Hi, our customers build loading cells for machine tools, and several have asked for a seven-axis handling arm that they can buy from us and fit into their own cells. The cells are too tight for an arm that has to swing its whole shoulder out to get round a door post. Payload is 50 kg, and reach is 2,050 mm from the vertical axis to the wrist centre. The tool has to get at least 750 mm into a machine through an opening 300 mm square. The first axis should turn at least 150 degrees each way. The big joints should do 110 degrees a second and the wrist joints 220. The wrist must carry 210 N m on its first two axes and 130 N m about the tool, and the arm should come back to a point within ±0.1 mm.

It lives in coolant and chips, so make it IP67, with no loose cables for a door to catch. The tool face is ISO 9409-1-80-6-M8. The floor side takes four M20 bolts on a 410 mm square, and the base with its sockets has to stand on a plinth 700 by 600 mm. Customers' hoists limit us to 850 kg. They also want two 10 mm air lines, fed through Rc 1/4 ports, and twenty signal wires at the elbow. Drive power is 400 V from a separate cabinet, which isn't your job. When the power goes, the arm must hold its load and still know where it is. If the control runs away at full speed, the first, shoulder and elbow joints must be caught mechanically, and whatever bends must be replaceable without taking the arm apart.

We expect about 200 a year. It's a mid-priced product: cost matters, but a cell standing still costs the customer more.

**Design reasoning**

## The opening and the payload set the arm

The tool must go 750 mm into a 300 mm opening, so everything ahead of the elbow has to be slim. The forearm is 550 mm long, the neck ends 165 mm from the wrist centre, and the tool face stands 175 mm beyond it. That gives 890 mm before the 174 mm root ring reaches the opening. The wrist is 206 mm wide over its cover screws and 174 mm high.

The reach is 150 + 900 + √(990² + 150²) = 2,051 mm.

At 210 N m, a 50 kg load may sit 210 / (50 × 9.81) = 0.43 m from the wrist's bending axis. With the arm stretched level, the payload asks 50 × 9.81 × 2.33 = 1,140 N m of the shoulder. The arm's own weight adds an estimated 2,200 N m, still to be tested.

## Where seven axes and their motors go

From the floor the axes are J1, J2, J7, J3, J4, J5 and J6. J7 twists the upper half of the lower arm, so the forearm swings sideways while the shoulder stays put.

| Choice | Alternative | Why it loses |
|---|---|---|
| J7 in the lower arm | floor track as seventh axis | needs floor beyond the 700 × 600 plinth, and long ways to seal against chips |
| J2 carried by its drive alone | spring or gas balancer | 3,340 N m needed, 4,700 available; a balancer adds mass and service |
| J5 and J6 motors in the elbow | motors in the wrist | a 170 mm motor where J5's 27 mm cap sits makes the wrist 206 - 27 + 170 = 349 mm wide, and its cables must pass J4 |
| Harness through hollow joints | loops outside | doors catch them |

The price of elbow motors is a coupled wrist: J4 also turns the J5 and J6 shafts, J5 also turns J6's, and the controller must correct for both.

## Torque, joint by joint

| Axis | Motor, kW | Ratio | Rated / peak, N m | Degrees/s | Needed, N m |
|---|---|---|---|---|---|
| J1 | 4 | 124 | 1,890 / 4,900 | 175 | acceleration only |
| J2 | 5.5 | 158 | 4,700 / 12,000 | 140 | 3,340 |
| J7 | 2 | 178 | 1,170 / 2,940 | 130 | about 1,000 |
| J3 | 3 | 124 | 1,500 / 4,000 | 165 | about 1,000 |
| J4 | 1.2 | 74 | 220 / 660 | 255 | 210 |
| J5 | 1.2 | 86 | 230 / 610 | 255 | 210 |
| J6 | 1.2 | 63 | 150 / 370 | 370 | 130 |

J2 gives 35 × 158 × 0.85 = 4,700 N m. The 4 kW motor there would give 19.1 × 158 × 0.85 = 2,570 N m, which is too little. J7 works hardest when the lower arm lies level and the forearm points sideways; its margin is the smallest of the main joints.

All seven reducers are cycloidal, with their own main bearings, so the castings need no large bearing seats. J1, J7 and J4 are hollow, each driven through a spur pair. The forearm hangs on J4's bearings alone. They see an estimated 760 N m of tilt at rest and 1,650 when J3 comes to full speed in 0.3 s, and are rated for 1,850; J3's peak gives 3,300, against 3,700 momentarily.

## Iron behind, aluminium ahead

Each kilogram at the wrist centre costs J2 9.81 × 1.90 = 18.6 N m. From the elbow outward the castings are therefore aluminium. The base, turret, lower arm, collar and upper arm are ductile iron, where stiffness counts for more than mass.

| Pieces | Material | Process | What it asks of the shape |
|---|---|---|---|
| Base, turret, lower arm, collar, upper arm | ductile iron | sand cast, milled | cored rooms, stock on seats |
| Elbow, forearm, neck, fork, cheek, side duct, motor box | aluminium A356 | sand cast, milled | as above |
| Four domed covers | aluminium A356 | sand cast from a pattern, milled | draft, walls of about 6 mm |
| Seven flat lids | aluminium 5052-H32 | laser | no bends |
| Connector panel, air plate | steel S235 | laser, tapped | 5 mm for threads |
| Gaskets | 7 foam, 8 rubber NBR | laser | flat |
| 12 spur gears | 16MnCr5 | turned, hobbed, case-hardened, ground, honed | bore and seating face in reach of the wheel |
| J5 tube, cross shafts; J6 shaft | 42CrMo4; C45 | turned, hardened, ground | round journals |
| Root ring, tool flange, cable tubes | C45 | turned; the tubes' seal ends hardened and ground | round |
| Two seal sleeves | stainless 420 | turned, hardened, ground | plain rings |
| J1 stop; J2 pin and tube; J3 pads | S235; S355; TPU | turned; turned and sawn; milled | easy to renew |
| 12 clamp halves | aluminium 6061-T6 | milled | one shape for all |

At 200 a year, sand moulds suit these hollow castings; die-casting tools would have too few parts to pay for them. Laser cutting needs no tools for the lids.

Bought parts include the motors, reducers, bevel gears, bearings, seals and connectors.

## A harness that twists but never hangs out

The cables and two 10 mm air tubes enter at the base's rear panel. They climb through J1's 72 mm tube, cross to the side of the turret and enter the lower arm on the J2 axis. From there they pass J7's 58 mm tube and leave on the J3 axis for the elbow. Six clamps hold the bundle on either side of each joint it passes. J1 has 636 mm free for 165 degrees, or 259 degrees a metre; the cable is rated for 360. Nothing electrical passes J4, J5 or J6, so none of the arm's own cables limits those axes.

## Keeping coolant out

Thin lids with screws up to 120 mm apart lie on 2 mm foam, drawn down to 1 mm, since solid rubber would open between the screws. Stiff cast covers use 1 mm nitrile. Where the harness crosses J2 and J3, double-lip seals run on hardened stainless sleeves.

## Catching a runaway

- **J1:** a 48 mm pin on the base. The drive's peak puts 4,900 / 0.214 = 23 kN on it, and 23,000 × 63 / 10,860 = 133 MPa where its root flare ends. It bends at 80 kN in a full-speed crash, and unbolts under the turret. With the drive still pushing, 2.4 kJ takes 2,400 / (80 - 23) = 42 mm; whether the pin still holds when bent that far must be worked out before release.
- **J2 forward:** a 44 mm steel pin. Peak torque and weight give about 14,900 / 0.232 = 64 kN. It folds at about 73 kN, but its surface yields earlier, so it must be inspected after a hard push. It draws out once a set screw is loosened. In a runaway the drive keeps pushing, which leaves 73 - 64 = 9 kN to stop the arm. At 140 degrees a second, or 2.44 rad/s, the payload alone brings 0.5 × 50 × (2.33 × 2.44)² = 810 J, and 810 / 9 = 90 mm is more than the 82 mm that the pin stands out, so the arm could get past it. Before release the pin, its boss and the turret's lug must be made strong enough to stop the whole arm with the drive still pushing. For that the energy of the arm and of J2's spinning rotor has to be worked out first, then the pin's size, and then the loads on the boss and on the 15 mm wall behind the lug. The model still has the 44 mm pin, and its boss and lug are not yet strengthened.
- **J2 back:** a thick tube that is crushed. Peak torque and the weight leaning back give (12,000 + 3,340 × sin 56°) / 0.114 = 130 kN. Its crushing force and travel have yet to be checked against the arm's energy. Two screws hold it.
- **J3:** a urethane pad at each end. With the weight, the peak gives about 5,000 / 0.144 = 35 kN; what the pads and lugs can absorb is still to be calculated.

## Building it and reaching inside

1. Bolt down the base; add the J1 reducer, its stop, the turret and the J1 motor.
2. Hang the lower arm with its J2 reducer, then fit the J2 motor.
3. Add the collar with the J7 motor, the upper arm with two reducers, the elbow and the J3 motor.
4. Fit J4 with both long shafts, the three wrist motors, the forearm and the wrist.
5. Fit the cheek and the side duct. Clamp the harness, with the motor box going on after the turret's clamp; then connect it and close the covers.

The encoder cells sit behind a six-screw plate. Grease plugs open to the outside; J6's outlet lies under the tool.

## Check against the brief

| Target | Verdict |
|---|---|
| 50 kg payload | within every drive's rated torque by estimate; to be tested |
| 2,050 mm reach | met, 2,051 |
| 750 mm through a 300 mm opening | met, 890 |
| First axis ±150° | met, ±165° |
| 110 and 220 degrees/s | met, lowest 130 and 255 |
| Wrist 210 / 210 / 130 N m | J6 met, 150; J4 and J5, at 220 and 230, pass by under a tenth on estimated efficiencies, so not shown; J4 has only 10 N m left for the wrist's own weight, to be worked out and tested |
| ±0.1 mm | not shown; the lost motion of all axes must be added up, then tested |
| IP67 | to be tested |
| Tool face, floor bolts | met, six M8 on an 80 mm circle, four M20 on a 410 mm square |
| Plinth 700 × 600 | met, 606 × 498 |
| 850 kg | met, 745 |
| Air, twenty wires, no loose cables | met, two 10 mm tubes with Rc 1/4 ports, a 24-way socket, harness inside |
| 400 V from a separate cabinet | met, seven 400 V motors |
| Holding the load without power | a brake on every motor; J2's must hold 3,340 / 158 = 21 N m, to be checked on its data sheet; to be tested |
| Remembering position | absolute encoders with two backup cells; to be tested |
| Stops on three joints, renewable in place | missed: all are fitted, but J2's forward pin is too weak for a full-speed runaway, and the other stops aren't yet shown to catch one; full-speed crash to be tested |
| 200 a year | processes chosen for it |
| Mid price, little standstill | not costed; lives of reducers, seals and harness to be worked out |

Trade-offs I accept, unless marked open:

- J1's spur pair has 0.25 mm of backlash. That is 0.25 / 110 / 34 rad, or 0.14 mm at full reach, so precise points should be approached from one side. Open: customers must be asked whether they can.
- J7 and the three wrist axes have no hard stops; their ranges rest on the control. Open: past 0.916 × 360 = 330 degrees a runaway J7 overtwists the harness, so it needs a stop or an independent limit.
- The controller must limit acceleration by pose and load to protect the main bearings of J1, J7 and J4.
- J7's case screws and the wrist's flange screws lie under overhangs. The wrist's need a short torque head.
- Gear flanks go out to a gear shop for honing.

design.py (build123d, millimetres) builds the pieces and their assembly, and ends with product, the parts list, where each made piece names the folder of its shop programs. Its other words: bodies: what moves as one, the first standing still; joins: how the copies of a body hold; joints: a tree, each at 0 in the pose drawn; couples: gears, screws, belts and cables; cables: drawn only; order: each copy with the way it comes from, and how far; show: about six seconds of the product at work; stands: false if it is held, hung or bolted down; mounted: what a wall, door or bench holds; yearly: how many are made in a year; spec: the ratings, loads, sizes and flows of such a product; drives: what moves each axis; tools: tool points with their payload. Part 1 of 5:

FILE: design.py
"""Seven-axis handling arm, 50 kg payload, 2,050 mm reach. The axes from the floor: J1, J2, J7, J3, J4, J5, J6.

Each link has its own frame, square with the floor when the lower arm is upright and the forearm level: the arm reaches toward -x and
the harness runs up the -y side. Castings are drawn in the frame of their link; round and flat pieces stand on their own z axis.
"""

import math
from dataclasses import dataclass, replace
from functools import cache

from build123d import *


# ---------------------------------------------------------------- Sketch planes and patterns

def plan(z):
    """Seen from above: (x, y)."""
    return Plane.XY.offset(z)


def side(y):
    """Seen from the harness side: (x, z)."""
    return Plane.XZ.offset(-y)


def far(y):
    """Seen from the motor side: (-x, z)."""
    return Plane((0, y, 0), x_dir=(-1, 0, 0), z_dir=(0, 1, 0))


def front(x):
    """Seen from the tool: (-y, z)."""
    return Plane((x, 0, 0), x_dir=(0, -1, 0), z_dir=(-1, 0, 0))


def rear(x):
    """Seen from behind: (y, z)."""
    return Plane.YZ.offset(x)


def at(plane, u, v, turn=0):
    """The plane with its origin moved to (u, v), and turned about its normal."""
    return Plane(plane.location * Pos(u, v) * Rot(0, 0, turn))


def aimed(plane, centre, spot):
    """The plane with its origin moved to a spot, and its x axis pointing away from a centre."""
    return at(plane, *spot, math.degrees(math.atan2(spot[1] - centre[1], spot[0] - centre[0])))


def flip(plane):
    return Plane(plane.origin, x_dir=plane.x_dir, z_dir=-plane.z_dir)


def polar(r, angle):
    return r * math.cos(math.radians(angle)), r * math.sin(math.radians(angle))


def ring(r, count, first=0):
    return [polar(r, first + 360 * k / count) for k in range(count)]


def fourfold(u, v):
    return [(u, v), (-u, v), (-u, -v), (u, -v)]


def grid(us, vs):
    return [(u, v) for v in vs for u in us]


def box(u0, u1, v0, v1, r=0):
    """The corners (u, v, radius) of a rectangle."""
    return [(u0, v0, r), (u1, v0, r), (u1, v1, r), (u0, v1, r)]


def inset(corners, by, least=3):
    """Anticlockwise corners moved inward."""
    moved = []
    for a, b, c in zip(corners[-1:] + corners[:-1], corners, corners[1:] + corners[:1]):
        u, v = (Vector(b[:2]) - Vector(a[:2])).normalized(), (Vector(c[:2]) - Vector(b[:2])).normalized()
        p = Vector(b[:2]) + Vector(-u.Y - v.Y, u.X + v.X) * (by / (1 + u.dot(v)))
        moved.append((p.X, p.Y, max(b[2] - math.copysign(1, u.cross(v).Z) * by, least)))
    return moved


def shrunk(circles, by):
    return [(u, v, r - by) for u, v, r in circles]


PITCH = {3: 0.5, 4: 0.7, 5: 0.8, 6: 1, 8: 1.25, 10: 1.5, 12: 1.75, 16: 2, 20: 2.5}  # ISO 261, coarse
CLEARANCE = {3: 3.4, 4: 4.5, 5: 5.5, 6: 6.6, 8: 9, 10: 11, 12: 13.5, 16: 17.5, 20: 22}  # ISO 273, medium
HEAD = {3: 5.5, 4: 7, 5: 8.5, 6: 10, 8: 13, 10: 16, 12: 18, 16: 24, 20: 30}  # ISO 4762
SOCKET = {3: 2.5, 4: 3, 5: 4, 6: 5, 8: 6, 10: 8, 12: 10, 16: 14, 20: 17}
COUNTERBORE = {3: 6.5, 4: 8, 5: 10, 6: 11, 8: 15, 10: 18, 12: 20, 16: 26}
KEYWAY = {4: (2.5, 1.8), 5: (3, 2.3), 6: (3.5, 2.8), 8: (4, 3.3), 10: (5, 3.3)}  # DIN 6885 by width: depth in the shaft, in the hub
KEY_HEIGHT = {4: 4, 5: 5, 6: 6, 8: 7, 10: 8}
LEAD = 0.5  # lead-in chamfer of bores, spigots and shaft ends
SLIP, CAST_SLIP, GROUND_SLIP = 0.04, 0.1, 0.02  # off a spigot that slides in: turned, milled on a casting, and ground
HUB_SLIP, JOURNAL_TIGHT = 0.01, 0.01  # off a shaft in the ground bore of a keyed hub (h6); on a ground journal in the inner ring of a bearing (k5)
TUBE_TIGHT, RING_TIGHT = 0.08, 0.02  # press fits: on a cable tube, off the seat of a bearing
SLOT_SLIP, SLOT_RUN = 0.04, 1  # a dowel's play across its slot, and its room toward each end
GASKET, SPOT_FACE = 1, 1.5
# Thin lids with their screws far apart lie on closed-cell nitrile sponge. It is drawn free, and the screws are run down until the joint is as thick as the others
SPONGE = 2
SPONGE_Z = (GASKET - SPONGE) / 2
HOB_TIP = 0.25  # radius at the root of the teeth, in modules
SEAL_CONE, SEAL_RISE = 20, 2.5  # the cone that leads a seal's lip onto its track, DIN 3760


@dataclass(frozen=True)
class Holes:
    """Holes that go down from a plane. kind: drill, ream, tap, or sink for a flat bottom."""
    plane: Plane
    spots: list
    d: float
    depth: float
    kind: str = "drill"
    through: bool = False
    fine: float = 0

    @property
    def pitch(self):
        return self.fine or PITCH[self.d]

    @property
    def core(self):
        """The tap drill, and how deep it goes."""
        return round(self.d - self.pitch + 0.01, 1), self.depth + (0 if self.through else 2 * self.pitch)

    @property
    def places(self):
        return [self.plane.location * Pos(*spot) for spot in self.spots]

    @property
    def threads(self):
        return [{"male": False, "d": self.d, "pitch": self.pitch, "from": list(p.position), "to": list((p * Pos(0, 0, -self.depth)).position)} for p in self.places]


@dataclass(frozen=True)
class Bolts:
    """Socket screws across a joint face, whose normal points to their heads. sunk: depth of the counterbore; through: thickness of a piece tapped right through."""
    plane: Plane
    spots: list
    d: float
    grip: float
    length: float
    sunk: float = 0
    through: float = 0

    @property
    def clear(self):
        return Holes(self.plane.offset(self.grip + self.sunk), self.spots, CLEARANCE[self.d], self.grip + self.sunk, through=True)

    @property
    def counterbore(self):
        return Holes(self.plane.offset(self.grip + self.sunk), self.spots, COUNTERBORE[self.d], self.sunk, "sink")

    @property
    def tapped(self):
        return Holes(self.plane, self.spots, self.d, self.through or math.ceil(self.length - self.grip + 2 * PITCH[self.d]), "tap", bool(self.through))

    @property
    def places(self):
        return [self.plane.location * Pos(*spot, self.grip) for spot in self.spots]

    def on(self, plane):
        """The pattern of a piece that stands on this plane, in the frame of the link."""
        return replace(self, plane=Plane(plane.location * self.plane.location))


@dataclass(frozen=True)
class Seat:
    """A bore with a lead-in that goes down from a plane; through if it has no floor."""
    plane: Plane
    d: float
    depth: float
    through: bool = False
    lead: float = LEAD


@dataclass(frozen=True)
class Slot:
    """A slot with a lead-in that goes down from a plane, for the dowel that clocks a piece. It lies along the plane's x, in line with the pilot or dowel that centres the piece."""
    plane: Plane
    dowel: float
    depth: float
    through: bool = False

    def sketch(self, by=0):
        """Its outline, moved inward."""
        return slot(self.dowel + 2 * (SLOT_RUN - by), self.dowel + SLOT_SLIP - 2 * by)


@dataclass(frozen=True)
class Lid:
    """A plate on a gasket over a window; outline and window are corners on the plane of the joint face."""
    plane: Plane
    outline: list
    window: list
    spots: list
    d: float = 6
    length: float = 12
    thickness: float = 3
    round: bool = False  # outline and window are circles with a belt round them
    sponge: bool = True  # else its gasket is solid rubber

    @property
    def bolts(self):
        return Bolts(self.plane, self.spots, self.d, GASKET + self.thickness, self.length)


@dataclass(frozen=True)
class Key:
    """A parallel key on a shaft along z, on its +x side."""
    shaft: float
    width: float
    length: float

    @property
    def name(self):
        return f"parallel key DIN6885 A {self.width} x {KEY_HEIGHT[self.width]} x {self.length}, steel C45"

    @property
    def hub(self):
        """How far the hub's keyway reaches from the axis."""
        return self.shaft / 2 + KEYWAY[self.width][1]

    def floor(self, z):
        """The floor of the shaft's keyway, with its middle at z."""
        return Plane((self.shaft / 2 - KEYWAY[self.width][0], 0, z), x_dir=(0, 0, 1), z_dir=(1, 0, 0))

    def beside(self, shoulder, way):
        """Where its middle stands when it lies next to a shoulder, on the side of it that way points to."""
        return shoulder + way * (self.length / 2 + 0.5)


@dataclass(frozen=True)
class Plug:
    """A keyed connector with a coupling nut, on a socket of its size x 1. top and spout: the height of an angled one, where its cable leaves, and the diameter there;
    straight: the height of a straight one with its gland."""
    size: float
    kind: str
    d: float
    top: float
    spout: tuple
    straight: float = 0

    @property
    def thread(self):
        return Holes(plan(0), [(0, 0)], self.size, 8, "tap", True, 1)


@dataclass(frozen=True)
class Motor:
    """An AC servo motor with a 24 V spring-applied brake and a multi-turn absolute encoder. Its face is z = 0 and its shaft points to +z."""
    kw: float
    torque: float
    frame: float
    pilot: float
    circle: float
    screw: float
    shaft: float  # length from the face
    key: Key
    end_screw: float
    stator: float
    brake: float
    encoder: float
    kg: float
    plugs: tuple  # power, encoder
    sideways: bool = False  # its sockets point to +x, not to the rear
    heavy: bool = False  # its power socket is too large for the encoder's cap, and stands on the brake's housing
    cranked: float = 0  # its sockets are right-angled: they stand so far to +x of the axis and point forward, along the stator

    @property
    def name(self):
        return f"AC servo motor {self.frame} frame, 400 V, {self.kw} kW, {self.torque} N m, 4000 rpm at most, with 24 V brake, absolute encoder and shaft seal"

    @property
    def length(self):
        return self.stator + self.brake + self.encoder

    @property
    def bolts(self):
        return Bolts(flip(Plane.XY), ring(self.circle / 2, 4, 45), self.screw, 1.5 * self.screw, {5: 16, 8: 25, 12: 35}[self.screw])

    @property
    def key_z(self):
        return (MOTOR_SHOULDER + self.shaft) / 2

    @property
    def end_thread(self):
        return Holes(plan(self.shaft), [(0, 0)], self.end_screw, 2.5 * self.end_screw, "tap")

    @property
    def sockets(self):
        """The mouths of the power socket and of the encoder socket."""
        places = [way * (plug.d / 2 + 1.5) for way, plug in zip((1, -1), self.plugs)]
        if self.cranked:
            return [at(plan(self.encoder - MOTOR_CRANK - self.length + MOTOR_SOCKET), self.cranked, y) for y in places]
        if self.sideways:
            power, encoder = (at(rear(0.3 * self.frame + MOTOR_SOCKET), y, self.encoder / 2 - self.length) for y in places)
            return [at(rear(self.brake_d / 2 + MOTOR_SOCKET), 0, -self.stator - self.brake / 2) if self.heavy else power, encoder]
        return [flip(at(plan(-self.length - MOTOR_SOCKET), 0, y)) for y in places]

    @property
    def brake_d(self):
        return round(0.86 * self.frame)

    def sockets_on(self, part):
        """The plugs and sockets of the brake's housing or of the encoder's cap."""
        pairs = list(zip(self.plugs, self.sockets))
        return pairs[:self.heavy] if part == "brake" else pairs[self.heavy:]

    def socket_threads(self, part):
        return [{**thread, "male": True} for plug, socket in self.sockets_on(part) for thread in replace(plug.thread, plane=socket).threads]


@dataclass(frozen=True)
class Reducer:
    """A cycloidal reducer with its two main bearings and output seal. The carrier's face is z = 0; depths go down from it."""
    kind: str
    torque: float  # rated, N m
    ratio: float  # input turns, seen from the link that carries the motor, to one turn of the joint
    kg: float
    carrier: float  # radii
    core: float
    case: float
    rim: float
    tail: float
    bore: float
    nose: float  # depths
    lip: float
    flange: tuple
    length: float
    case_bolts: Bolts
    carrier_bolts: tuple
    flats: float = 0  # across the flats of a squared rim
    recess: tuple = ()  # diameter and depth of a pilot in the carrier's face, into which its grease room opens
    dowels: tuple = ()  # reamed holes in the carrier's face
    cover: float = 0  # where the case is the output, a cover on its tail steadies the far end of the input
    case_holes: tuple = ()  # for lifting, jacking off and pins

    @property
    def name(self):
        return f"{self.kind}, {self.torque} N m"

    @property
    def main_bearings(self):
        """Outer radius and width of the main bearings, and the depth of each one's lower side."""
        width = round(self.length / 7)
        return min(self.case, self.tail) - 7, width, (round(0.32 * self.length) + width, self.length - 6)

    @property
    def input_end(self):
        return -self.length - self.cover if self.cover else 8 - self.length

    @property
    def o_ring(self):
        """Bore, cord and depth of the O-ring on the tail, which shuts the grease room."""
        return round(2 * self.tail - 3.3, 1), 2, (self.flange[1] + self.length) / 2


@dataclass(frozen=True)
class Teeth:
    module: float
    count: int
    width: float

    @property
    def r(self):
        return self.module * self.count / 2

    @property
    def tip(self):
        return self.r + self.module

    @property
    def backlash(self):
        """Off each gear of a pair. The two leave 0.125 to 0.25, well over the least of ISO/TR 10064-2 for fixed centres; at J1 that is 0.23 arcmin at the joint."""
        return 0.05 * self.module


@dataclass(frozen=True)
class Bevel:
    """A straight bevel gear with its apex at the origin. front is the end of its bore and back the shoulder behind its shim.
    Its ground bore centres it and a key drives it; the teeth's thrust keeps it on the shim, and a set screw opposite the key takes up the play."""
    teeth: Teeth
    mate: int
    key: Key
    front: float
    back: float
    set_screw: tuple  # its thread, and its place along the bore
    shim: float  # outside

    @property
    def name(self):
        return (f"bevel gear, module {self.teeth.module}, {self.teeth.count} teeth to {self.mate}, case-hardened and lapped, "
                f"bore {self.key.shaft} H7 ground, with DIN 6885 keyway {self.key.width} and M{self.set_screw[0]} set screw hole")

    @property
    def hub(self):
        return self.key.shaft + 2 * SET_SCREW_L

    @property
    def set_hole(self):
        return Holes(front(-self.hub / 2), [(0, self.set_screw[1])], self.set_screw[0], SET_SCREW_L + 1, "tap", True)

    @property
    def key_z(self):
        return self.key.beside(self.back, -1)

    @property
    def seat(self):
        """The row of its shaft, which runs on past the key's round end."""
        return self.key.shaft - HUB_SLIP, min(self.front, self.key_z - self.key.length / 2 - 1.5), self.back


def meshed(plane, teeth, mate_plane, mate):
    """The plane of a spur or bevel gear, turned until it meshes with its mate. Each has a tooth on its own x axis."""
    if abs(plane.z_dir.dot(mate_plane.z_dir)) > 0.5:
        contact = (plane.origin * mate.r + mate_plane.origin * teeth.r) / (teeth.r + mate.r)
    else:
        contact = plane.origin + plane.z_dir * mate.r + mate_plane.z_dir * teeth.r
    own, other = (math.degrees(math.atan2(*(p.to_local_coords(contact).Y, p.to_local_coords(contact).X))) for p in (plane, mate_plane))
    sense = -math.copysign(1, plane.z_dir.cross(contact - plane.origin).dot(mate_plane.z_dir.cross(contact - mate_plane.origin)))
    return at(plane, 0, 0, own + (180 + sense * other * mate.count) / teeth.count)


# ---------------------------------------------------------------- Sizes: axes

SHOULDER_X, SHOULDER_Z = -150, 600
ARM_LENGTH, ELBOW_OFFSET, FOREARM_LENGTH, WRIST_LENGTH = 900, 150, 990, 175
POSE_J1, POSE_J2, POSE_J3 = -5, 20, -17
J3_SWING = (-70, 90)  # from the square pose

# ---------------------------------------------------------------- Sizes: motors and reducers

MOTOR_SHOULDER, MOTOR_PILOT, MOTOR_SOCKET, MOTOR_CRANK = 5, 3, 10, 6  # the last: from each end of the encoder's cap to the foot of a right-angled socket
# No encoder plug fits a power socket. The angled plugs are drawn without their cable glands
M12_PLUG = Plug(12, "encoder connector M12, A-coded, 8 poles, screened, 30 V 2 A", 15, 17, (16, 9, 10), 38)
M17_PLUG = Plug(17, "servo connector M17, keyed, 630 V 20 A", 21, 19, (20, 10, 14))
M23_PLUG = Plug(23, "servo connector M23, keyed, 630 V 30 A", 27, 19, (24, 10, 17), 60)
M40_PLUG = Plug(40, "servo connector M40, keyed, 630 V 70 A", 46, 34, (40, 18, 28))
J1_MOTOR = Motor(4, 19.1, 130, 110, 145, 8, 55, Key(24, 8, 40), 8, 180, 45, 35, 19, (M23_PLUG, M12_PLUG))
J2_MOTOR = Motor(5.5, 35, 180, 114.3, 200, 12, 70, Key(35, 10, 50), 12, 130, 50, 35, 29, (M40_PLUG, M12_PLUG), sideways=True, heavy=True)
J7_MOTOR = replace(J1_MOTOR, kw=2, torque=9.55, stator=110, kg=10, plugs=(M17_PLUG, M12_PLUG))
J3_MOTOR = replace(J1_MOTOR, kw=3, torque=14.3, stator=135, kg=14, cranked=82)
WRIST_MOTOR = Motor(1.2, 3.8, 80, 70, 90, 5, 35, Key(19, 6, 25), 5, 110, 35, 25, 4.2, (M17_PLUG, M12_PLUG))

J1_MOTOR_ANGLE, J1_CIRCLE, J1_FACE = 20, 128, 270
J1_DECK = 345
J1_OPEN_BOLTS = Bolts(plan(0), [polar(J1_CIRCLE, a) for a in (210, 222, 234)], 16, J1_DECK - J1_FACE, 100)
J1_SUNK_BOLTS = Bolts(plan(0), [polar(J1_CIRCLE, J1_MOTOR_ANGLE + a) for a in (-54, -42, -30, 30, 42, 54)], 16, 57, 80, sunk=18)
J1_REDUCER = Reducer("hollow cycloidal reducer 200C, 34.86 to 1", 1960, 33.86, 56, 142, 120, 155, 180, 150, 50, 18, 11, (63, 98), 120,
                     Bolts(plan(-98), ring(167.5, 20, 9), 12, 35, 55), (J1_OPEN_BOLTS, J1_SUNK_BOLTS))
J2_REDUCER = Reducer("cycloidal reducer 500N, 159 to 1", 4900, -158, 52, 122, 108, 136, 158, 136, 25, 12, 7, (75, 102), 122,
                     Bolts(plan(-102), ring(147, 20, 9), 12, 27, 45), (Bolts(plan(0), [polar(107.5, q + a) for q in range(0, 360, 90) for a in (-16, 0, 16)], 16, 25, 50),), cover=3)
J7_REDUCER = Reducer("hollow cycloidal reducer 120C, 36.75 to 1", 1176, 36.75, 22, 108, 100, 123, 146, 121, 42, 14, 6, (59, 89), 104,
                     Bolts(plan(-89), ring(135, 12, 15), 10, 30, 45), (Bolts(flip(plan(0)), ring(86, 12, 15), 10, 92, 110, sunk=12),),
                     case_holes=(Holes(front(-123), [(0, -38)], 10, 6, "sink"),))
J3_REDUCER = Reducer("cycloidal reducer 160N, 125 to 1", 1600, -124, 20, 90, 76, 98, 117, 98, 19, 12, 7, (56, 80), 100,
                     Bolts(plan(-80), ring(107.5, 16, 11.25), 10, 24, 40), (Bolts(plan(0), [polar(82, q + a) for q in range(0, 360, 90) for a in (-18, 0, 18)], 12, 25, 45),))
# The forearm hangs on J4's main bearings alone: 760 N m at rest with the rated load, 1,650 when J3 comes to full speed in 0.3 s, and 3,300 at J3's peak
J4_REDUCER = Reducer("hollow cycloidal reducer C25, 29 to 1, taper roller main bearings for 1,850 N m of tilt and 3,700 momentarily", 540, -29, 12.5, 72, 64, 85, 103, 85, 23, 12, 4, (58, 73), 83,
                     Bolts(plan(-73), ring(94, 16, 11.25), 8, 15, 35), (Bolts(plan(0), ring(58, 8, 22.5), 8, 16, 30, sunk=11),),  # the case screws reach 2.5 diameters into the aluminium
                     recess=(80, 4), case_holes=(Holes(plan(-58), [(94, 0)], 8, 10, "sink"),))
J5_CIRCLE, J5_SCREWS = 78, 14
J5_ZERO_ANGLE = -2 * 360 / J5_SCREWS  # midway between two screws
J5_REDUCER = Reducer("cycloidal reducer 25N, 29 to 1", 245, -28, 4.6, 58, 55, 68, 85, 68, 9, 6, 4, (30, 45), 59,
                     Bolts(flip(plan(-30)), ring(J5_CIRCLE, J5_SCREWS, 90), 5, 20, 30), (Bolts(flip(plan(0)), [p for a in (22.5, 45, 67.5) for p in fourfold(*polar(47, a))], 6, 50, 60, sunk=9),), cover=3,
                     case_holes=(Holes(plan(-30), [polar(J5_CIRCLE, J5_ZERO_ANGLE)], CLEARANCE[6], 15, through=True),))
FLANGE_DOWEL, FLANGE_DOWEL_SPOT = (6, 12), (0, 30)  # it clocks the tool flange, which its pilot centres on the J6 carrier
J6_REDUCER = Reducer("cycloidal reducer 15N, 31 to 1", 150, 31, 2.8, 48, 32, 61.5, 74, 46, 8, 2, 1, (33, 50), 58,
                     Bolts(plan(-50), fourfold(35, 57) + fourfold(57, 35), 5, 17, 25), (Bolts(plan(0), [p for a in (20, 40) for p in fourfold(*polar(34, a))], 5, 10, 20, sunk=7),), 125, (40, 4),
                     (Holes(plan(0), [FLANGE_DOWEL_SPOT], FLANGE_DOWEL[0], FLANGE_DOWEL[1] / 2, "ream"),))

# Spur stages
# After hardening each gear is ground in its bore and on the face that it seats on, and a gear shop then hones its flanks true to both, to ISO 1328 grade 6.
J1_WHEEL, J1_PINION = Teeth(2.5, 88, 22), Teeth(2.5, 24, 25)
J7_WHEEL, J7_PINION = Teeth(2, 116, 21), Teeth(2, 24, 25)
J4_WHEEL, J4_PINION = Teeth(1.5, 92, 14), Teeth(1.5, 36, 16)
WRIST_WHEEL, WRIST_PINION = Teeth(1.5, 86, 14), Teeth(1.5, 42, 16)  # J5 and J6, at the same distance
STAGES = {"J1": (J1_PINION, J1_WHEEL), "J7": (J7_PINION, J7_WHEEL), "J4": (J4_PINION, J4_WHEEL), "J5": (WRIST_PINION, WRIST_WHEEL), "J6": (WRIST_PINION, WRIST_WHEEL)}
TRANSFER_GEAR = Teeth(1.25, 56, 12)
WHEEL_PILOT, WHEEL_WEB = 3, 9
# Input sleeves of the hollow reducers: bore, diameter of the head, its face from the carrier's, the wheel's screws
J1_SLEEVE = (86, 120, 24, Bolts(plan(0), ring(52, 6), 6, WHEEL_WEB, 20))
J7_SLEEVE = (71, 104, -116, Bolts(plan(0), ring(44, 6), 6, WHEEL_WEB, 20))
J4_SLEEVE = (36, 64, -109, Bolts(plan(0), ring(26, 6), 5, WHEEL_WEB, 20))
SUN_GAP = 1  # between a solid reducer's sun shaft and the shoulder of its motor's shaft, each of which its own bearing locates
BIG_PINION_END, BIG_PINION_HUB = 56, 40  # from the motor's face; diameter
# Cable tubes: bore, end diameter, length of the pressed end, of the sealed end and in all. The sealed end is hardened and plunge-ground, a track to DIN 3760
J1_TUBE, J7_TUBE = (72, 80, 22, 30, 224), (58, 65, 22, 32, 194)

# ---------------------------------------------------------------- Sizes: base

FOOT_H, FOOT_PAD, FOOT_RELIEF, DATUM, FLOOR_BOLT = 34, 38, 3, 250, 205
FOOT = [(-248, -215, 14), (-215, -248, 14), (-98, -248, 22), (-46, -204, 22), (46, -204, 22), (98, -248, 22), (256, -248, 14), (256, -180, 0), (308, -180, 0), (308, 248, 18),
        (98, 248, 22), (46, 204, 22), (-46, 204, 22), (-98, 248, 22), (-215, 248, 14), (-248, 215, 14), (-248, 98, 22), (-204, 46, 22), (-204, -46, 22), (-248, -98, 22)]
SOLE = [(158, 158, 20), (242, 158, 10), (242, 242, 45), (158, 242, 10)]
FRONT_PAD = [(-238, 146, 4), (-146, 238, 4), (-209, 238, 4), (-238, 209, 4)]
REAR_PAD = [(140, 238, 4), (203, 175, 12), (234, 206, 12), (202, 238, 4)]
DATUM_PADS = [(front(-DATUM), box(-200, -150, 6, 24)), (far(DATUM), box(150, 200, 6, 24))]
BASE_TOP, BASE_R, BASE_WALL, BASE_SHELF, BASE_HUB = 172, 186, 16, 135, 113
BASE_ROOF = BASE_SHELF - BASE_WALL
BASE_BOX = [(60, -135, 0), (198, -135, 24), (240, -178, 24), (240, -238, 14), (321, -238, 10), (321, 105, 10), (60, 105, 0)]
BASE_BOX_H, BASE_STRIP, BASE_POST, BASE_POST_R = 168, box(200, 248, -96, 90, 10), (288, -97), 19
BASE_LUGS, BASE_LUG, BASE_LUG_H = [q + a for q in range(0, 360, 90) for a in (26, 64)][1:-1], box(176, 215, -20, 20, 6), 46
BASE_DRUM_ROOM = [(0, 18), (168, 18, 12), (166, BASE_ROOF, 20), (62, BASE_ROOF, 3), (56, BASE_HUB, 3), (0, BASE_HUB)]
BASE_NECK_ROOM, BASE_BOX_ROOM = box(90, 215, -119, 89, 10), [(192, -117, 8), (256, -168, 12), (256, -222, 8), (307, -222, 8), (307, 87, 8), (192, 87, 8)]
FLOOR_BOLTS = Bolts(plan(0), fourfold(FLOOR_BOLT, FLOOR_BOLT), 20, FOOT_PAD + 4.5, 65)
FLOOR_HOLES = Holes(plan(FOOT_PAD), FLOOR_BOLTS.spots, 22, FOOT_PAD, through=True)
JACK_HOLES = Holes(plan(FOOT_PAD), [(-224, 173), (-173, 224), (-224, -173), (-173, -224), (173, 224), (173, -224)], 16, FOOT_PAD, "tap", True)
LUG_HOLES = Holes(plan(BASE_LUG_H), [polar(203, a + s) for a in BASE_LUGS for s in (-3, 3)], 6, 12, "tap")
FOOT_HOLES = Holes(plan(FOOT_H), grid((198, 228), [155]) + grid((265, 284), (139, 214)), 6, 12, "tap")  # for the user's cable brackets
STRIP_HOLES = Holes(plan(BASE_TOP), grid([232], (-81, -54, 54, 81)), 8, 10, "tap")
POST_HOLE = Holes(plan(212), [BASE_POST], 12, 20, "ream")  # for the J1 zeroing pin
J1_AT = plan(J1_FACE)
J1_CASE_SEAT = Seat(plan(BASE_TOP), 2 * J1_REDUCER.tail, BASE_TOP - BASE_SHELF)
J1_TUBE_SEAT = Seat(plan(BASE_SHELF), J1_TUBE[1], BASE_SHELF - BASE_HUB, True)
J1_CASE_BOLTS = J1_REDUCER.case_bolts.on(J1_AT)
# J1's stop is a mild steel pin with a flange, bolted onto the base, that reaches up into the table. It bears the drive's peak unharmed; at full speed and reach (2.4 kJ) it
# bends at 80 kN, with 47 kN in a screw, and halts the turret within 8 degrees. To be renewed it is unbolted under the table, slid round in the table's hollow until it is
# off the base's box, and let down
J1_STOP_X, J1_STOP, J1_STOP_FLANGE, J1_STOP_ROOT = 214, (48, 114), (104, 24, 64), (4, 12)  # diameter and height; diameter, thickness and across the flats; flare and height of the pin's root
J1_STOP_AT = at(plan(BASE_TOP), J1_STOP_X, 0)
J1_STOP_BOLTS = Bolts(plan(0), fourfold(19, 34), 12, J1_STOP_FLANGE[1], 45)
J1_STOP_PAD, J1_STOP_RIB = box(J1_STOP_X - J1_STOP_FLANGE[2] / 2, BASE_STRIP[1][0], -54, 54, 10), box(174, 252, -56, 56, 20)
# The whole harness is clamped on a post in the base's neck, 130 behind the panel's window. Its two screws are driven from outside, through plugged holes in the side wall
TRUNK_X, TRUNK_Z, TRUNK_POST = 176, 78, box(-14, 14, -48, -30, 4)
ACCESS_PLUG = (16, 1.5, 10, 8)  # DIN 906: thread, pitch, length, hexagon socket
PANEL = Lid(rear(325), box(-232, 98, 16, 156, 8), box(-212, 80, 38, 134, 12), grid((-222, -126, -39, 24, 89), (26, 146)), 6, 16, 5)
PANEL_SOCKETS, SOCKET_Z, SOCKET_CUTOUT, SOCKET_SCREWS, SOCKET_DEPTH = (55, -8, -70, -133), 86, (35, 60), (16, 41.5), 14  # heavy-duty connectors, size 10 B
SOCKET_BOLTS = Bolts(PANEL.plane.offset(GASKET + PANEL.thickness), [(y + u, SOCKET_Z + v) for y in PANEL_SOCKETS for u, v in fourfold(*SOCKET_SCREWS)], 4, 4, 10, through=PANEL.thickness)
AIR_INLETS, AIR_THREAD, AIR_FITTING_L = [(-188, 56), (-188, 86)], (16, 1.5), 20
AIR_PORT = Holes(plan(16), [(0, 0)], 13.157, 11, "tap", True, 1.337)  # Rc 1/4, ISO 7-1
EARTH_BOLT, EARTH_TAG = Bolts(plan(0), [(-188, 120)], 5, 1, 6), (1, 26)  # for the user's earth, on the panel; thickness and reach of a ring terminal
# Bonding screws inside the base, for the supply's earth and for the strap to the panel, and inside the panel; their places are left bare of paint
BONDING_BOLT = Bolts(rear(BASE_BOX_ROOM[1][0]), [(-200, 124), (-200, 106)], 5, EARTH_TAG[0], 8)
PANEL_BONDING_BOLT = Bolts(flip(plan(0)), [(-204, -106)], 5, EARTH_TAG[0], 6, through=PANEL.thickness)

# ---------------------------------------------------------------- Sizes: turret

TABLE_R, TABLE_TOP, TABLE_SIDE = 265, 340, 275
TABLE_SIDES = [(-126, -269, 12), (126, -269, 12), (170, -180, 0), (170, 180, 0), (126, 269, 12), (-126, 269, 12), (-170, 180, 0), (-170, -180, 0)]
TABLE_TONGUE = [(200, -130, 0), (314, -55, 25), (314, 55, 25), (200, 130, 0)]
FORK_PADS, FORK_PAD, FORK_Z, LABEL_PAD = (-100, 100), (24, 29), 305, box(-39, 39, 299, 336, 8)  # for the fork-lift brackets; for the rating plate
FLANK_RECESS, FLANK_FLOOR = box(-76, 76, 284, 360, 6), 262  # between the fork-lift pads
J1_DOG_H, J1_DOG_WIDTH, BOLT_PAD_R = 30, 32, 147
J1_DOG = [(-255, 330, 0), (-255, 274, 0), (-232, 256, 6), (-190, 256, 4), (-184, J1_FACE - J1_DOG_H, 3), (-160, J1_FACE - J1_DOG_H, 3), (-160, 330, 0)]
DRUM_R, DRUM_Y, DRUM_WALL, DRUM_WINDOW_R = 165, (-50, 185), 14, 139
J2_FACE_Y, J2_MOTOR_Y = 10, 35
DRUM_LEG, DRUM_LEG_Y = [(-252, 325, 0), (40, 325, 0), (40, 455, 0), (-40, 520, 0), (-252, 520, 0)], (-8, 172)
DRUM_WEB = [(-150, 325, 0), (-120, 325, 0), (-120, 520, 0), (-262, 520, 0), (-262, 470, 10), (-222, 455, 40)]
STOP_BLOCK, STOP_LUG = box(-272, -200, 404, 480, 10), [(-240, 385, 0), (-240, 510, 0), (-321, 430, 8), (-297, 400, 8)]
DRUM_LEDGE = [(-258, -24, 8), (-170, -24, 0), (-170, 42, 0), (-258, 42, 8)]  # a step at the foot of the leg
DRUM_TOP = SHOULDER_Z + DRUM_R - 0.1  # the lug ends level with the drum, and the casting stands on both
DRUM_LUG = [(-240, 690, 0), (-190, 690, 0), (-190, DRUM_TOP, 4), (-218, DRUM_TOP, 8), (-240, 750, 8)]
DECK_TOP, CHEEK_Y, CHEEK_WALL = 480, -226, 18
MOTOR_BOX = [(18, -40, 22), (70, -92, 22), (252, -92, 22), (320, -24, 22), (320, 112, 30), (254, 245, 30), (50, 245, 22), (18, 213, 22)]
MOTOR_STAND, MOTOR_BOX_FLOOR = [(22, -80, 20), (234, -80, 20), (234, 110, 30), (130, 200, 40), (22, 200, 20)], 380
DECK_OPENING = inset(MOTOR_BOX, 21, 26)
CABLE_DUCT = [(-55, 325, 0), (235, 325, 0), (235, DECK_TOP - 2, 8), (20, DECK_TOP - 2, 30), (-55, 425, 30)]
CABLE_DOME = (55, 425)  # radius and top
# The rooms inside
GEAR_ROOM_TOP = 321
TABLE_ROOM = [(162, J1_FACE - 1), (247, J1_FACE - 1), (245, 322, 10), (164, 322, 10)]
J1_GEAR_ROOM = [(0, J1_FACE - 10), (J1_WHEEL.tip + 3, J1_FACE - 10), (J1_WHEEL.tip + 3, GEAR_ROOM_TOP + 3, 5), (64, GEAR_ROOM_TOP + 3), (62, GEAR_ROOM_TOP), (0, GEAR_ROOM_TOP)]
CABLE_ROOM = [(-43, J1_DECK, 0), (223, J1_DECK, 0), (223, 465, 8), (22, 465, 20), (-43, 418, 20)]
J1_MOTOR_ROOM = [(20, -70, 0), (222, -70, 0), (222, 106, 28), (126, 188, 30), (34, 188, 8), (34, 157, 0), (20, 157, 0)]
DRUM_ROOM = [(0, J2_MOTOR_Y), (128, J2_MOTOR_Y), (131, J2_MOTOR_Y - 4), (DRUM_R - DRUM_WALL, J2_MOTOR_Y - 4, 8), (DRUM_R - DRUM_WALL - 3, 160, 8), (DRUM_WINDOW_R, 168, 4), (DRUM_WINDOW_R, 195), (0, 195)]
LEG_ROOM, LEG_ROOM_Y = [(-237, 348, 12), (34, 348, 0), (34, 440, 0), (-60, 500, 0), (-237, 500, 0)], (54, 157)
LEG_SIDE_ROOM = [(-237, 348, 12), (-60, 348, 12), (-60, 436, 12), (-237, 436, 12)]
J2_CABLE_WAY = box(-52, 26, 14, 70, 12)  # from the cable dome to the room in the leg
CHEEK_WINDOW = box(100, 176, 374, 442, 20)
J1_MOTOR_SPOT = polar(J1_WHEEL.r + J1_PINION.r, J1_MOTOR_ANGLE)
J1_MOTOR_AT = flip(at(plan(J1_DECK), *J1_MOTOR_SPOT, J1_MOTOR_ANGLE))
J2_AT = at(far(J2_FACE_Y), -SHOULDER_X, SHOULDER_Z)
J2_MOTOR_AT = at(side(J2_MOTOR_Y), SHOULDER_X, SHOULDER_Z, -90)
J1_CARRIER_SEAT = Seat(flip(plan(J1_FACE - 6)), 2 * J1_REDUCER.carrier, 6)
J1_SEAL_SEAT = Seat(flip(plan(GEAR_ROOM_TOP)), 100, 11)
J1_MOTOR_SEAT = Seat(flip(J1_MOTOR_AT), J1_MOTOR.pilot, 5)
J2_CARRIER_SEAT = Seat(flip(J2_AT).offset(5), 2 * J2_REDUCER.carrier, 5)
J2_MOTOR_SEAT = Seat(flip(J2_MOTOR_AT), J2_MOTOR.pilot, J2_MOTOR_Y - J2_FACE_Y, True)
J2_MOTOR_TAPS = replace(J2_MOTOR.bolts, through=J2_MOTOR_SEAT.depth).on(J2_MOTOR_AT).tapped
FORK_HOLES = [Holes(plane, grid(FORK_PADS, [FORK_Z]), 16, 24, "tap") for plane in (side(-TABLE_SIDE), far(TABLE_SIDE))]
LABEL_HOLES = Holes(side(-TABLE_SIDE), grid((-24, 24), (309, 327)), 5, 10, "tap")
# Zeroing: with J1, J2 or J5 at its mark one pin passes through both links; at J7, J3, J4 and J6 a block with two pins joins a hole in each
J1_ZERO, J1_EAR = Holes(plan(313), [BASE_POST], POST_HOLE.d, 38, "ream", True), [(*BASE_POST, 16), (258, -66, 30)]
J2_ZERO = (-155, -62)  # from the J2 axis, with the arm upright
TURRET_ZERO = Holes(side(DRUM_Y[0]), [(SHOULDER_X + J2_ZERO[0], SHOULDER_Z + J2_ZERO[1])], 12, 16, "ream")

DRUM_COVER_AT = at(far(DRUM_Y[1] + GASKET), -SHOULDER_X, SHOULDER_Z)
DRUM_COVER_R, DRUM_COVER_H, COVER_FLANGE, COVER_WALL = 159, 74, 8, 6
DRUM_DOME = [(0, 2), (143, 2), (130, 34, 30), (78, DRUM_COVER_H, 30), (0, DRUM_COVER_H)]
DRUM_DOME_ROOM = [(0, 0), (135, 0), (134.5, 8), (125, 30, 24), (76, DRUM_COVER_H - COVER_WALL, 24), (0, DRUM_COVER_H - COVER_WALL)]
DRUM_LOBE_AT, DRUM_LOBE_H = (-60, -168), 70  # the cover runs on down the leg, over the J2 motor's cables
DRUM_FLANGE, DRUM_LOBE = [(0, 0, DRUM_COVER_R), (*DRUM_LOBE_AT, 64)], [(0, 0, 70), (*DRUM_LOBE_AT, 46)]
COVER_GRIP = COVER_FLANGE + GASKET - SPOT_FACE
DRUM_COVER_BOLTS = Bolts(plan(-GASKET), [spot for k, spot in enumerate(ring(150, 8, 22.5)) if k != 5] + [(DRUM_LOBE_AT[0] + u, DRUM_LOBE_AT[1] + v) for u, v in (polar(55, a) for a in (190, 250, 310))],
                         6, COVER_GRIP, 20, SPOT_FACE)

BOX_TOP, BOX_WALL, BOX_FOOT, BOX_BOSS_R = 620, 7, 10, 8.5
BOX_BOLTS = Bolts(plan(DECK_TOP), [(32, 10), (32, 176), (105, 231), (200, 231), (306, 45), (160, -78), (222, -78)], 6, BOX_FOOT + GASKET - SPOT_FACE, 20, SPOT_FACE, through=17)
LID_BOLTS = Bolts(plan(BOX_TOP), [(27, -35), (74, -83), (248, -83), (311, -19), (311, 109), (248, 236), (150, 236), (54, 236), (27, 208), (27, 80)], 6, COVER_GRIP, 20, SPOT_FACE)
BOX_LID_BOLTS = replace(LID_BOLTS, plane=plan(-GASKET))
LID_H, LID_HUMP = 18, [(100, 0, 0), (296, 0, 0), (232, 57, 25), (112, 57, 16)]
LID_HUMP_PLAN, LID_PAD = [(90, -26, 14), (282, -26, 24), (290, 100, 24), (234, 210, 24), (90, 210, 14)], (box(128, 216, -64, -6, 12), 32)
BATTERY_BOX_X = (112, 242)
BATTERY_BOX = box(*BATTERY_BOX_X, -138, -70, 8)
BATTERY_PLATE = Lid(side(-141), box(118, 236, 486, 616, 6), box(136, 218, 502, 600, 8), grid((127, 227), (496, 551, 606)), 5, 12, 2)
BOARD_SIZE, BOARD_T, BOARD_AT, BOARD_WINDOW = (76, 92), 1.6, at(side(-104), 177, 551), box(-27, 27, -44, 44, 6)
BOARD_BOLTS = Bolts(plan(0), fourfold(33, 41), 3, BOARD_T, 8)
CELL_ROWS, CELL_PEG = (22, 2), (23.24, 6, 2.64)  # two holders for AA cells; where each one's pegs stand from its middle, and their holes
BOARD_SOCKETS = {**dict(zip(("J1", "J2", "J7", "J3", "J4", "J5", "J6"), [(u, v) for v in (30, 18, 6, -6) for u in (-12, 12)])), "trunk": (0, -22)}  # on its back

CHEEK = [(SHOULDER_X, SHOULDER_Z, 122), (-48, 384, 40), (224, 354, 12), (224, 470, 12), (165, 640, -158)]
CHEEK_FACE, CHEEK_CROWN, CHEEK_LEAN, CHEEK_EDGE = -240, -342, 12, 12
CHEEK_DOME = [(-145, 604, 111), (-24, 390, 40), (188, 375, 27), (188, 432, 27), (165, 642, -180)]
CHEEK_PLAN = [(-290, -240, 0), (-290, -306, 0), (-105, CHEEK_CROWN, 60), (88, CHEEK_CROWN, 40), (240, -256, 0), (240, -240, 0)]
SLEEVE_WALL, TRACK_L = 4, 22  # of the hardened sleeves that the cheek seal and the duct seal run on
CHEEK_TRACK = 160
CHEEK_SPIGOT = (CHEEK_TRACK - 2 * SLEEVE_WALL + TUBE_TIGHT, 138, TRACK_L)  # outside, bore, length
CHEEK_DOWEL, CHEEK_DOWELS = (8, 20), [(-24, 400), (204, 440)]  # they put the spigot on the J2 axis
TURRET_DOWEL_HOLES = Holes(side(CHEEK_Y), CHEEK_DOWELS, CHEEK_DOWEL[0], CHEEK_DOWEL[1] / 2, "ream")
CHEEK_DOWEL_HOLES = Holes(side(CHEEK_FACE), CHEEK_DOWELS[:1], CHEEK_DOWEL[0], CHEEK_Y - CHEEK_FACE, "ream", True)
CHEEK_DOWEL_SLOT = Slot(flip(aimed(side(CHEEK_Y), *CHEEK_DOWELS)), CHEEK_DOWEL[0], CHEEK_DOWEL_HOLES.depth, True)
CHEEK_BOLTS = Bolts(side(CHEEK_Y), [(-30, 359), (60, 359), (150, 359), (190, 410), (150, 456), (90, 456), (30, 456)], 8, 5, 16, sunk=9, through=CHEEK_WALL)
CHEEK_COVER_BOLTS = Bolts(side(CHEEK_FACE), [(SHOULDER_X + u, SHOULDER_Z + v) for u, v in (polar(111, a) for a in (62, 107, 152, 197))]
                          + [(-198, 491), (-138, 432), (-72, 362), (227, 356), (227, 412), (227, 468), (122, 479), (24, 553)], 6, COVER_GRIP, 16, SPOT_FACE, through=CHEEK_Y - CHEEK_FACE)

# ---------------------------------------------------------------- Sizes: lower arm, about J2

ARM_Y, ARM_X, ARM_TOP, ARM_WALL = (-222, -95), (-147, 105), 428, 13
ARM_HUB_Y = J2_FACE_Y - J2_REDUCER.flange[1]
ARM_HUB = [(0, ARM_HUB_Y), (J2_REDUCER.rim, ARM_HUB_Y), (J2_REDUCER.rim, -122, 14), (136, -160, 40), (129, -219, 8), (100, -219), (99, ARM_Y[0]), (0, ARM_Y[0])]
COLUMN = [(ARM_X[0], -221, 26), (ARM_X[1], -221, 22), (ARM_X[1], ARM_Y[1], 14), (ARM_X[0], ARM_Y[1], 0)]
GUSSET = [(-110, 150, 0), (102, 352, 25), (102, 410, 0), (-110, 410, 0)]
GUSSET_SIDE = [(-70, 140, 0), (56, 140, 0), (56, 276, 30), (84, 326, 30), (84, 420, 0), (ARM_X[0], 420, 0), (ARM_X[0], 246, 20)]
ARM_FLANGE, COLLAR_R = 24, 150
COLLAR_PLAN = [(-147, -222, 14), (105, -222, 14), (105, -60, 0), (60, 112, 0), (-147, 112, 10)]
ARM_BOSS = [(-154, 4, 8), (-154, -36, 60), (-84, -114, 10), (-70, -60, 0), (-100, 4, 0)]
REAR_LUG_X = 150  # the face that meets the turret's crush tube
ARM_LUGS = [(-135, 58, [(-70, -95, 0), (-62, -150, 8), (-22, -180, 6), (-8, -172, 6), (10, -100, 0)]), (-100, 86, [(90, 40, 0), (REAR_LUG_X, 70, 12), (REAR_LUG_X, 144, 12), (90, 190, 0)])]  # face, width, outline
ARM_HUB_ROOM = [(0, -131), (118, -131, 12), (114, -204, 8), (85, -204), (85, -227), (0, -227)]
GUSSET_ROOM = [(-125, 165, 0), (-108, 171, 0), (88, 358, 16), (88, 398, 8), (-125, 398, 0)]
ARM_WINDOW = [(-72, -208, 10), (70, -208, 10), (70, 48, 30), (-72, 48, 30)]
J7_BRAKE_ROOM = (60, 266, 320)  # radius, floor and roof
J2_ARM_AT = far(J2_FACE_Y)
J2_CASE_SEAT = Seat(far(ARM_HUB_Y), 2 * J2_REDUCER.tail, 26)
CHEEK_SEAL_SEAT = Seat(side(ARM_Y[0]), 180, 11)
LONG_PLATE = Lid(side(-226), box(-102, 92, 150, 412, 10), box(-80, 70, 174, 388, 14), grid((-90, -33, 23, 80), (162, 400)) + grid((-90, 80), (241, 321)))
GUSSET_PLATE = Lid(front(-151), [(0, 262, 8), (90, 262, 8), (90, 420, 8), (-96, 420, 8), (-96, 354, 8)], [(9, 283, 8), (69, 283, 8), (69, 392, 8), (-75, 392, 8), (-75, 363, 8)],
                   [(5, 272), (80, 272), (80, 342), (80, 410), (0, 410), (-86, 410), (-86, 358), (-41, 315)], 5, 12)
ARM_ZERO = Holes(side(-140), [J2_ZERO], 16, ARM_HUB_Y + 140, "ream", True)  # the J2 pin is stepped, 16 and 12
ARM_EYE = Holes(front(-150), [(186, 372)], 12, 20, "tap")

BUFFER_AT, BUFFER = at(far(-14), 32, 230), (50, 82, 32, 16)  # outside, length; under the urethane sleeve: the steel pin, and the length of its collar
BUFFER_SEAT, BUFFER_BOSS_R, BUFFER_WASHER = Seat(BUFFER_AT, 44, 56), 36, (13, 37, 3)
BUFFER_ROOT = [(0, -66), (38, -66), (38, -40), (53, -25), (53, 40), (0, 40)]  # the boss inside the gusset
BUFFER_RIB, BUFFER_RIB_T = [(-150, -64), (-70, -64), (-50, -80), (-10, -80), (10, -92), (70, -92), (70, 20), (-150, 20)], 24
BUFFER_RING = (BUFFER[2], BUFFER[0], 30)  # the urethane sleeve, here and on the J1 stop
BUFFER_BOLT, J1_BUFFER_BOLT = (Bolts(plan(top), [(0, 0)], 12, BUFFER_WASHER[2], 20) for top in (BUFFER[1], J1_STOP[1]))
BUFFER_SET_SCREW = (8, 16)
BUFFER_SET_HOLE = Holes(Plane(BUFFER_AT.location * Rot(0, 0, -45) * rear(BUFFER_BOSS_R).location), [(0, -16)], BUFFER_SET_SCREW[0], BUFFER_BOSS_R - BUFFER_SEAT.d / 2 + 0.5, "tap", True)
CRUSH_TUBE, CRUSH_FLAT, CRUSH_ANGLE = (50, 10, 90), 1, 56  # outside, wall, length; the flat that it lies on; where J2 meets it
CRUSH_H = CRUSH_TUBE[0] - CRUSH_FLAT
CRUSH_AT = Plane(Pos(SHOULDER_X, 0, SHOULDER_Z) * Rot(0, CRUSH_ANGLE, 0) * at(front(REAR_LUG_X + CRUSH_H), 143, 114).location)
CRUSH_BOLTS = Bolts(plan(0), [(-30, 0), (30, 0)], 6, 8, 20, sunk=CRUSH_H - 8)
CRUSH_BOSS, CRUSH_BOSS_Y = [(26, 470, 0), (88, 470, 0), *[(p.X, p.Z, 0) for p in (CRUSH_AT.from_local_coords((0, way * 20)) for way in (1, -1))]], (-222, -96)

COLLAR_FLANGE, J7_FACE, COLLAR_TAB, COLLAR_TAB_H = 452, 594, box(-40, 40, -254, -200, 14), 18
COLLAR_TOP = J7_FACE - J7_REDUCER.flange[1]
J7_AT = plan(J7_FACE)
J7_MOTOR_SPOT = (0, -J7_WHEEL.r - J7_PINION.r)
J7_MOTOR_AT = at(plan(ARM_TOP), *J7_MOTOR_SPOT)
J7_CASE_SEAT = Seat(plan(COLLAR_TOP), 2 * J7_REDUCER.tail, COLLAR_TOP - ARM_TOP - J7_TUBE[2])
J7_TUBE_SEAT = Seat(plan(ARM_TOP + J7_TUBE[2]), J7_TUBE[1], J7_TUBE[2], True)
J7_MOTOR_SEAT = Seat(flip(J7_MOTOR_AT), J7_MOTOR.pilot, 5)
COLLAR_BOLTS = Bolts(plan(ARM_TOP), [(-128, -204), (87, -204), (-128, -112), (87, -150), (-134, 96)], 12, COLLAR_FLANGE - ARM_TOP - SPOT_FACE, 40, SPOT_FACE)
COLLAR_UNDER_BOLTS = Bolts(flip(plan(ARM_TOP)), [polar(135, a) for a in (-90, -62, -30, 0, 25)], 10, ARM_FLANGE, 40)
J7_PINION_ROOF = BIG_PINION_END + 6.5  # 7 under the sealing line of the reducer's O-ring
TAB_HOLES = Holes(plan(ARM_TOP + COLLAR_TAB_H), grid((-20, 20), [-238]), 8, COLLAR_TAB_H, "tap", True)
COLLAR_ZERO = Holes(plan(COLLAR_TOP - 2), [(0, -169)], 12, 8, "ream")
COLLAR_DOWELS = [(-105, -204), (-112, 98)]
ARM_DOWEL_HOLES, COLLAR_DOWEL_HOLES = Holes(plan(ARM_TOP), COLLAR_DOWELS, 10, 12, "ream"), Holes(flip(plan(ARM_TOP)), [(x, -y) for x, y in COLLAR_DOWELS[1:]], 10, 13, "ream")
COLLAR_DOWEL_SLOT = Slot(flip(aimed(plan(ARM_TOP), *COLLAR_DOWELS[::-1])), COLLAR_DOWEL_HOLES.d, COLLAR_DOWEL_HOLES.depth)

# ---------------------------------------------------------------- Sizes: upper half of the arm, about J3

UPPER_R, UPPER_Y, UPPER_BOX, UPPER_WALL = 117, (-205, -88), (-274, -165), 12
UPPER_FACE, UPPER_FLOOR = J7_FACE - ARM_LENGTH, -277
J3_FACE_Y, J3_MOTOR_Y = 8, 33
J3_AT = far(J3_FACE_Y)
UPPER_HUB_Y = J3_FACE_Y - J3_REDUCER.flange[1]
UPPER_PLAN = [(-UPPER_R, -203, 16), (UPPER_R, -203, 16), (UPPER_R, UPPER_R, UPPER_R), (-UPPER_R, UPPER_R, UPPER_R)]
UPPER_HEAD = [(-UPPER_R, -244, 0), (UPPER_R, -244, 0), (UPPER_R, UPPER_R, UPPER_R), (-UPPER_R, UPPER_R, UPPER_R)]
PAD_FACE, PAD_GAP = 125, 2  # the elbow's stop pad from the J3 axis, and from the lug at the end of the swing
LUG_FACE = [(Rot(0, J3_SWING[0], 0) * Pos(-along, 0, PAD_FACE - PAD_GAP)).position for along in (110, 178)]
UPPER_LUG, UPPER_TAB = [(-105, -172, 0), (-105, -44, 0), *[(p.X, p.Z, 8) for p in LUG_FACE]], box(-18, 18, -304, -256, 5)
UPPER_REAR_PAD, UPPER_UNDER_PAD = box(-180, -100, -264, -194, 8), box(-30, 30, -186, -146, 8)
UPPER_FEED_RIB, UPPER_FEED_SPOTS = box(-11, 11, -30, 30, 6), grid((-100, 100), [-105])  # inside both side walls; the head is fed through them as it freezes
UPPER_RELIEF = [(-122, -189), (-94, -161), (-122, -161)]  # keeps the J4 reducer off the arm while the pad gives
J7_UPPER_AT = plan(UPPER_FACE)
J7_CARRIER_SEAT = Seat(flip(plan(UPPER_FACE - 5)), 2 * J7_REDUCER.carrier, 5)
J7_SEAL_SEAT = Seat(flip(plan(UPPER_FACE)), 85, 23)  # the grease leaves under the seal
J3_CASE_SEAT = Seat(far(UPPER_HUB_Y), 2 * J3_REDUCER.tail, 23)
DUCT_SEAL_SEAT = Seat(side(UPPER_Y[0]), 160, 11)
SQUARE_PLATE = Lid(side(-211), box(-103, 103, -272, -148, 10), box(-80, 80, -250, -170, 14), grid((-92, 0, 92), (-261, -159)))
UPPER_ZERO = Holes(side(-UPPER_R - 3), [(0, -295)], 12, 15, "ream")
UPPER_J3_ZERO = Holes(rear(UPPER_R), [(-130, 0)], 8, 12, "ream")
UPPER_BONDING_BOLT = Bolts(at(side(-118), -54, -186, -90), [(0, 0)], 5, EARTH_TAG[0], 8)  # this link carries no motor and has an earth lead of its own

# ---------------------------------------------------------------- Sizes: elbow, about J3

ELBOW_R, ELBOW_Y, ELBOW_X, ELBOW_WALL = 126, (-30, 240), (-175, 150), 10
ELBOW_NOSE = [(-176, 156, 8), (-106, 156, 12), (-106, 105, 40), (-45, 40, 50), (60, 40, 40), (146, 98, 50), (146, 184, 40), (44, 258, 60), (20, 340, 14), (-133, 340, 10), (-133, 314, 8), (-176, 304, 8)]
ELBOW_FRONT = [(-176, 156, 8), (-106, 156, 12), (-106, 105, 40), (-45, 40, 50), (60, 40, 40), (152, 96, 50), (152, 236, 30), (72, 340, 25), (-133, 340, 10), (-133, 314, 8), (-176, 304, 8)]
ELBOW_BOX = [(-118, 132, 14), (-28, 132, 10), (-28, 66, 14), (156, 66, 14), (156, 288, 14), (118, 288, 6), (108, 302, 6), (-118, 302, 14)]
ELBOW_ROOF = [(-100, 280, 0), (70, 280, 0), (70, 296, 0), (50, 303, 50), (-8, 339, 40), (-100, 339, 0)]
ELBOW_DRUM = [(0, ELBOW_Y[0]), (ELBOW_R + 2, ELBOW_Y[0], 5), (ELBOW_R - 4, ELBOW_Y[1]), (0, ELBOW_Y[1])]
ELBOW_SHOULDER_X, ELBOW_STEP_X, GEAR_ROOM_X, WRIST_MOTOR_X = -128, -52, (-155, -82), -66
ELBOW_TOP_PADS, ELBOW_TOP = (-100, -30), 352
WRIST_MOTOR_ANGLES = {"J4": -8, "J5": 100, "J6": 46}  # from +y toward +z
WRIST_WHEEL_X = {"J4": -142, "J5": -122, "J6": -104}  # their front faces
WRIST_MOTOR_SPOTS = {axis: polar(WRIST_WHEEL.r + WRIST_PINION.r, angle) for axis, angle in WRIST_MOTOR_ANGLES.items()}
WRIST_MOTOR_AT = {axis: at(front(WRIST_MOTOR_X), -y, ELBOW_OFFSET + z) for axis, (y, z) in WRIST_MOTOR_SPOTS.items()}
# The rooms inside
WRIST_GEAR_ROOM = [(0, -180), (J4_REDUCER.tail - 6, -180), (J4_REDUCER.tail - 6, GEAR_ROOM_X[0], 3), (J4_WHEEL.tip + 2.5, -149, 3), (J4_WHEEL.tip + 2.5, GEAR_ROOM_X[1] - 10, 3), (63, GEAR_ROOM_X[1], 3), (24, GEAR_ROOM_X[1]), (22, GEAR_ROOM_X[1] - 4), (0, GEAR_ROOM_X[1] - 4)]
ELBOW_DRUM_ROOM = [(0, J3_MOTOR_Y), (96, J3_MOTOR_Y), (99, J3_MOTOR_Y - 4), (ELBOW_R - ELBOW_WALL, J3_MOTOR_Y - 4, 6), (ELBOW_R - ELBOW_WALL - 3, 212, 8), (102, 220, 4), (102, 245), (0, 245)]
ELBOW_WAY = [(-145, -164, 8), (-63, -164, 8), (-63, -110, 4), (-20, -110, 0), (-20, -64, 0), (-145, -64, 10)]
ELBOW_WAY_Z = (198, 292)
ELBOW_LOFT = [(-120, 280, 4), (-66, 280, 4), (-56, 293, 4), (20, 293, 6), (10, 329, 8), (-120, 329, 4)]
ELBOW_ROOF_ROOM = [(-116, 293, 0), (-76, 293, 0), (-76, 286, 0), (40, 286, 0), (36, 297, 10), (-12, 329, 20), (-116, 329, 0)]
J3_MOTOR_AT = at(side(J3_MOTOR_Y), 0, 0, 90)
J4_FACE_X = ELBOW_X[0] - J4_REDUCER.flange[1]
J4_AT = at(front(J4_FACE_X), 0, ELBOW_OFFSET)
J3_CARRIER_SEAT = Seat(flip(J3_AT).offset(5), 2 * J3_REDUCER.carrier, 5)
J4_RING = J4_REDUCER.case_bolts.on(J4_AT).tapped
J4_OPEN_SPOTS = J4_RING.spots[7:9]  # these two open into the J4 pinion's room
J4_CASE_TAPS = [replace(J4_RING, spots=[spot for spot in J4_RING.spots if spot not in J4_OPEN_SPOTS]), replace(J4_RING, spots=J4_OPEN_SPOTS, through=True)]
J3_MOTOR_SEAT = Seat(flip(J3_MOTOR_AT), J3_MOTOR.pilot, J3_MOTOR_Y - J3_FACE_Y, True)
J4_CASE_SEAT = Seat(at(front(ELBOW_X[0]), 0, ELBOW_OFFSET), 2 * J4_REDUCER.tail, 12)
WRIST_MOTOR_SEATS = [Seat(flip(plane), WRIST_MOTOR.pilot, WRIST_MOTOR_X - GEAR_ROOM_X[1], True, 0) for plane in WRIST_MOTOR_AT.values()]  # the lead-in is on the motors' pilots
TAIL_BEARING_SEAT = Seat(at(front(GEAR_ROOM_X[1] - 4), 0, ELBOW_OFFSET), 26, 11)  # the outer ring floats in it
TAIL_RELIEF = Holes(TAIL_BEARING_SEAT.plane.offset(-TAIL_BEARING_SEAT.depth), [(0, 0)], 20, 1.5, "sink")  # clears the inner ring
REAR_LID = Lid(rear(ELBOW_X[1]), [(-114, 136, 10), (-24, 136, 10), (-24, 70, 10), (152, 70, 10), (152, 284, 10), (114, 284, 4), (104, 300, 6), (-114, 300, 10)],
               [(-98, 152, 26), (-8, 152, 10), (-8, 86, 26), (138, 86, 26), (138, 270, 26), (100, 270, 4), (90, 288, 26), (-98, 288, 26)],
               [(-104, 146), (-14, 80), (64, 78), (143, 80), (145, 178), (143, 276), (92, 293), (-4, 294), (-104, 291), (-106, 220)], 6, 10)
# The user's socket is screwed to the inside of the rear lid, and its threaded nose stands out through it under a cap
USER_SOCKET_AT, USER_SOCKET, USER_CAP = (-74, 190), (30, 46, 18), (29, 13)  # its flange and how far it reaches in
USER_NOSE = Holes(plan(14), [(0, 0)], 25, 10, "tap", True, 1.5)
USER_SOCKET_BOLTS = Bolts(plan(0), [(0, -19), (0, 19)], 4, REAR_LID.thickness, 10)
AIR_PLATE = Lid(far(160), box(-126, 44, 186, 282, 8), box(-108, 24, 206, 262, 12), grid((-117, -40, 34), (196, 272)), 6, 12, 5, sponge=False)
AIR_OUTLETS = [(-92, 244), (-64, 244)]
ELBOW_CAP_AT, ELBOW_CAP_R, ELBOW_CAP_H = far(ELBOW_Y[1] + GASKET), 121, 50
ELBOW_CAP = [(97, 0), (ELBOW_CAP_R, 0), (ELBOW_CAP_R - 0.5, COVER_FLANGE, 2), (104, COVER_FLANGE, 2), (101, 22, 8), (66, 24, 5), (56, ELBOW_CAP_H, 10), (0, ELBOW_CAP_H),
             (0, ELBOW_CAP_H - COVER_WALL), (52, ELBOW_CAP_H - COVER_WALL, 5), (62, 18, 10), (96, 16, 4)]
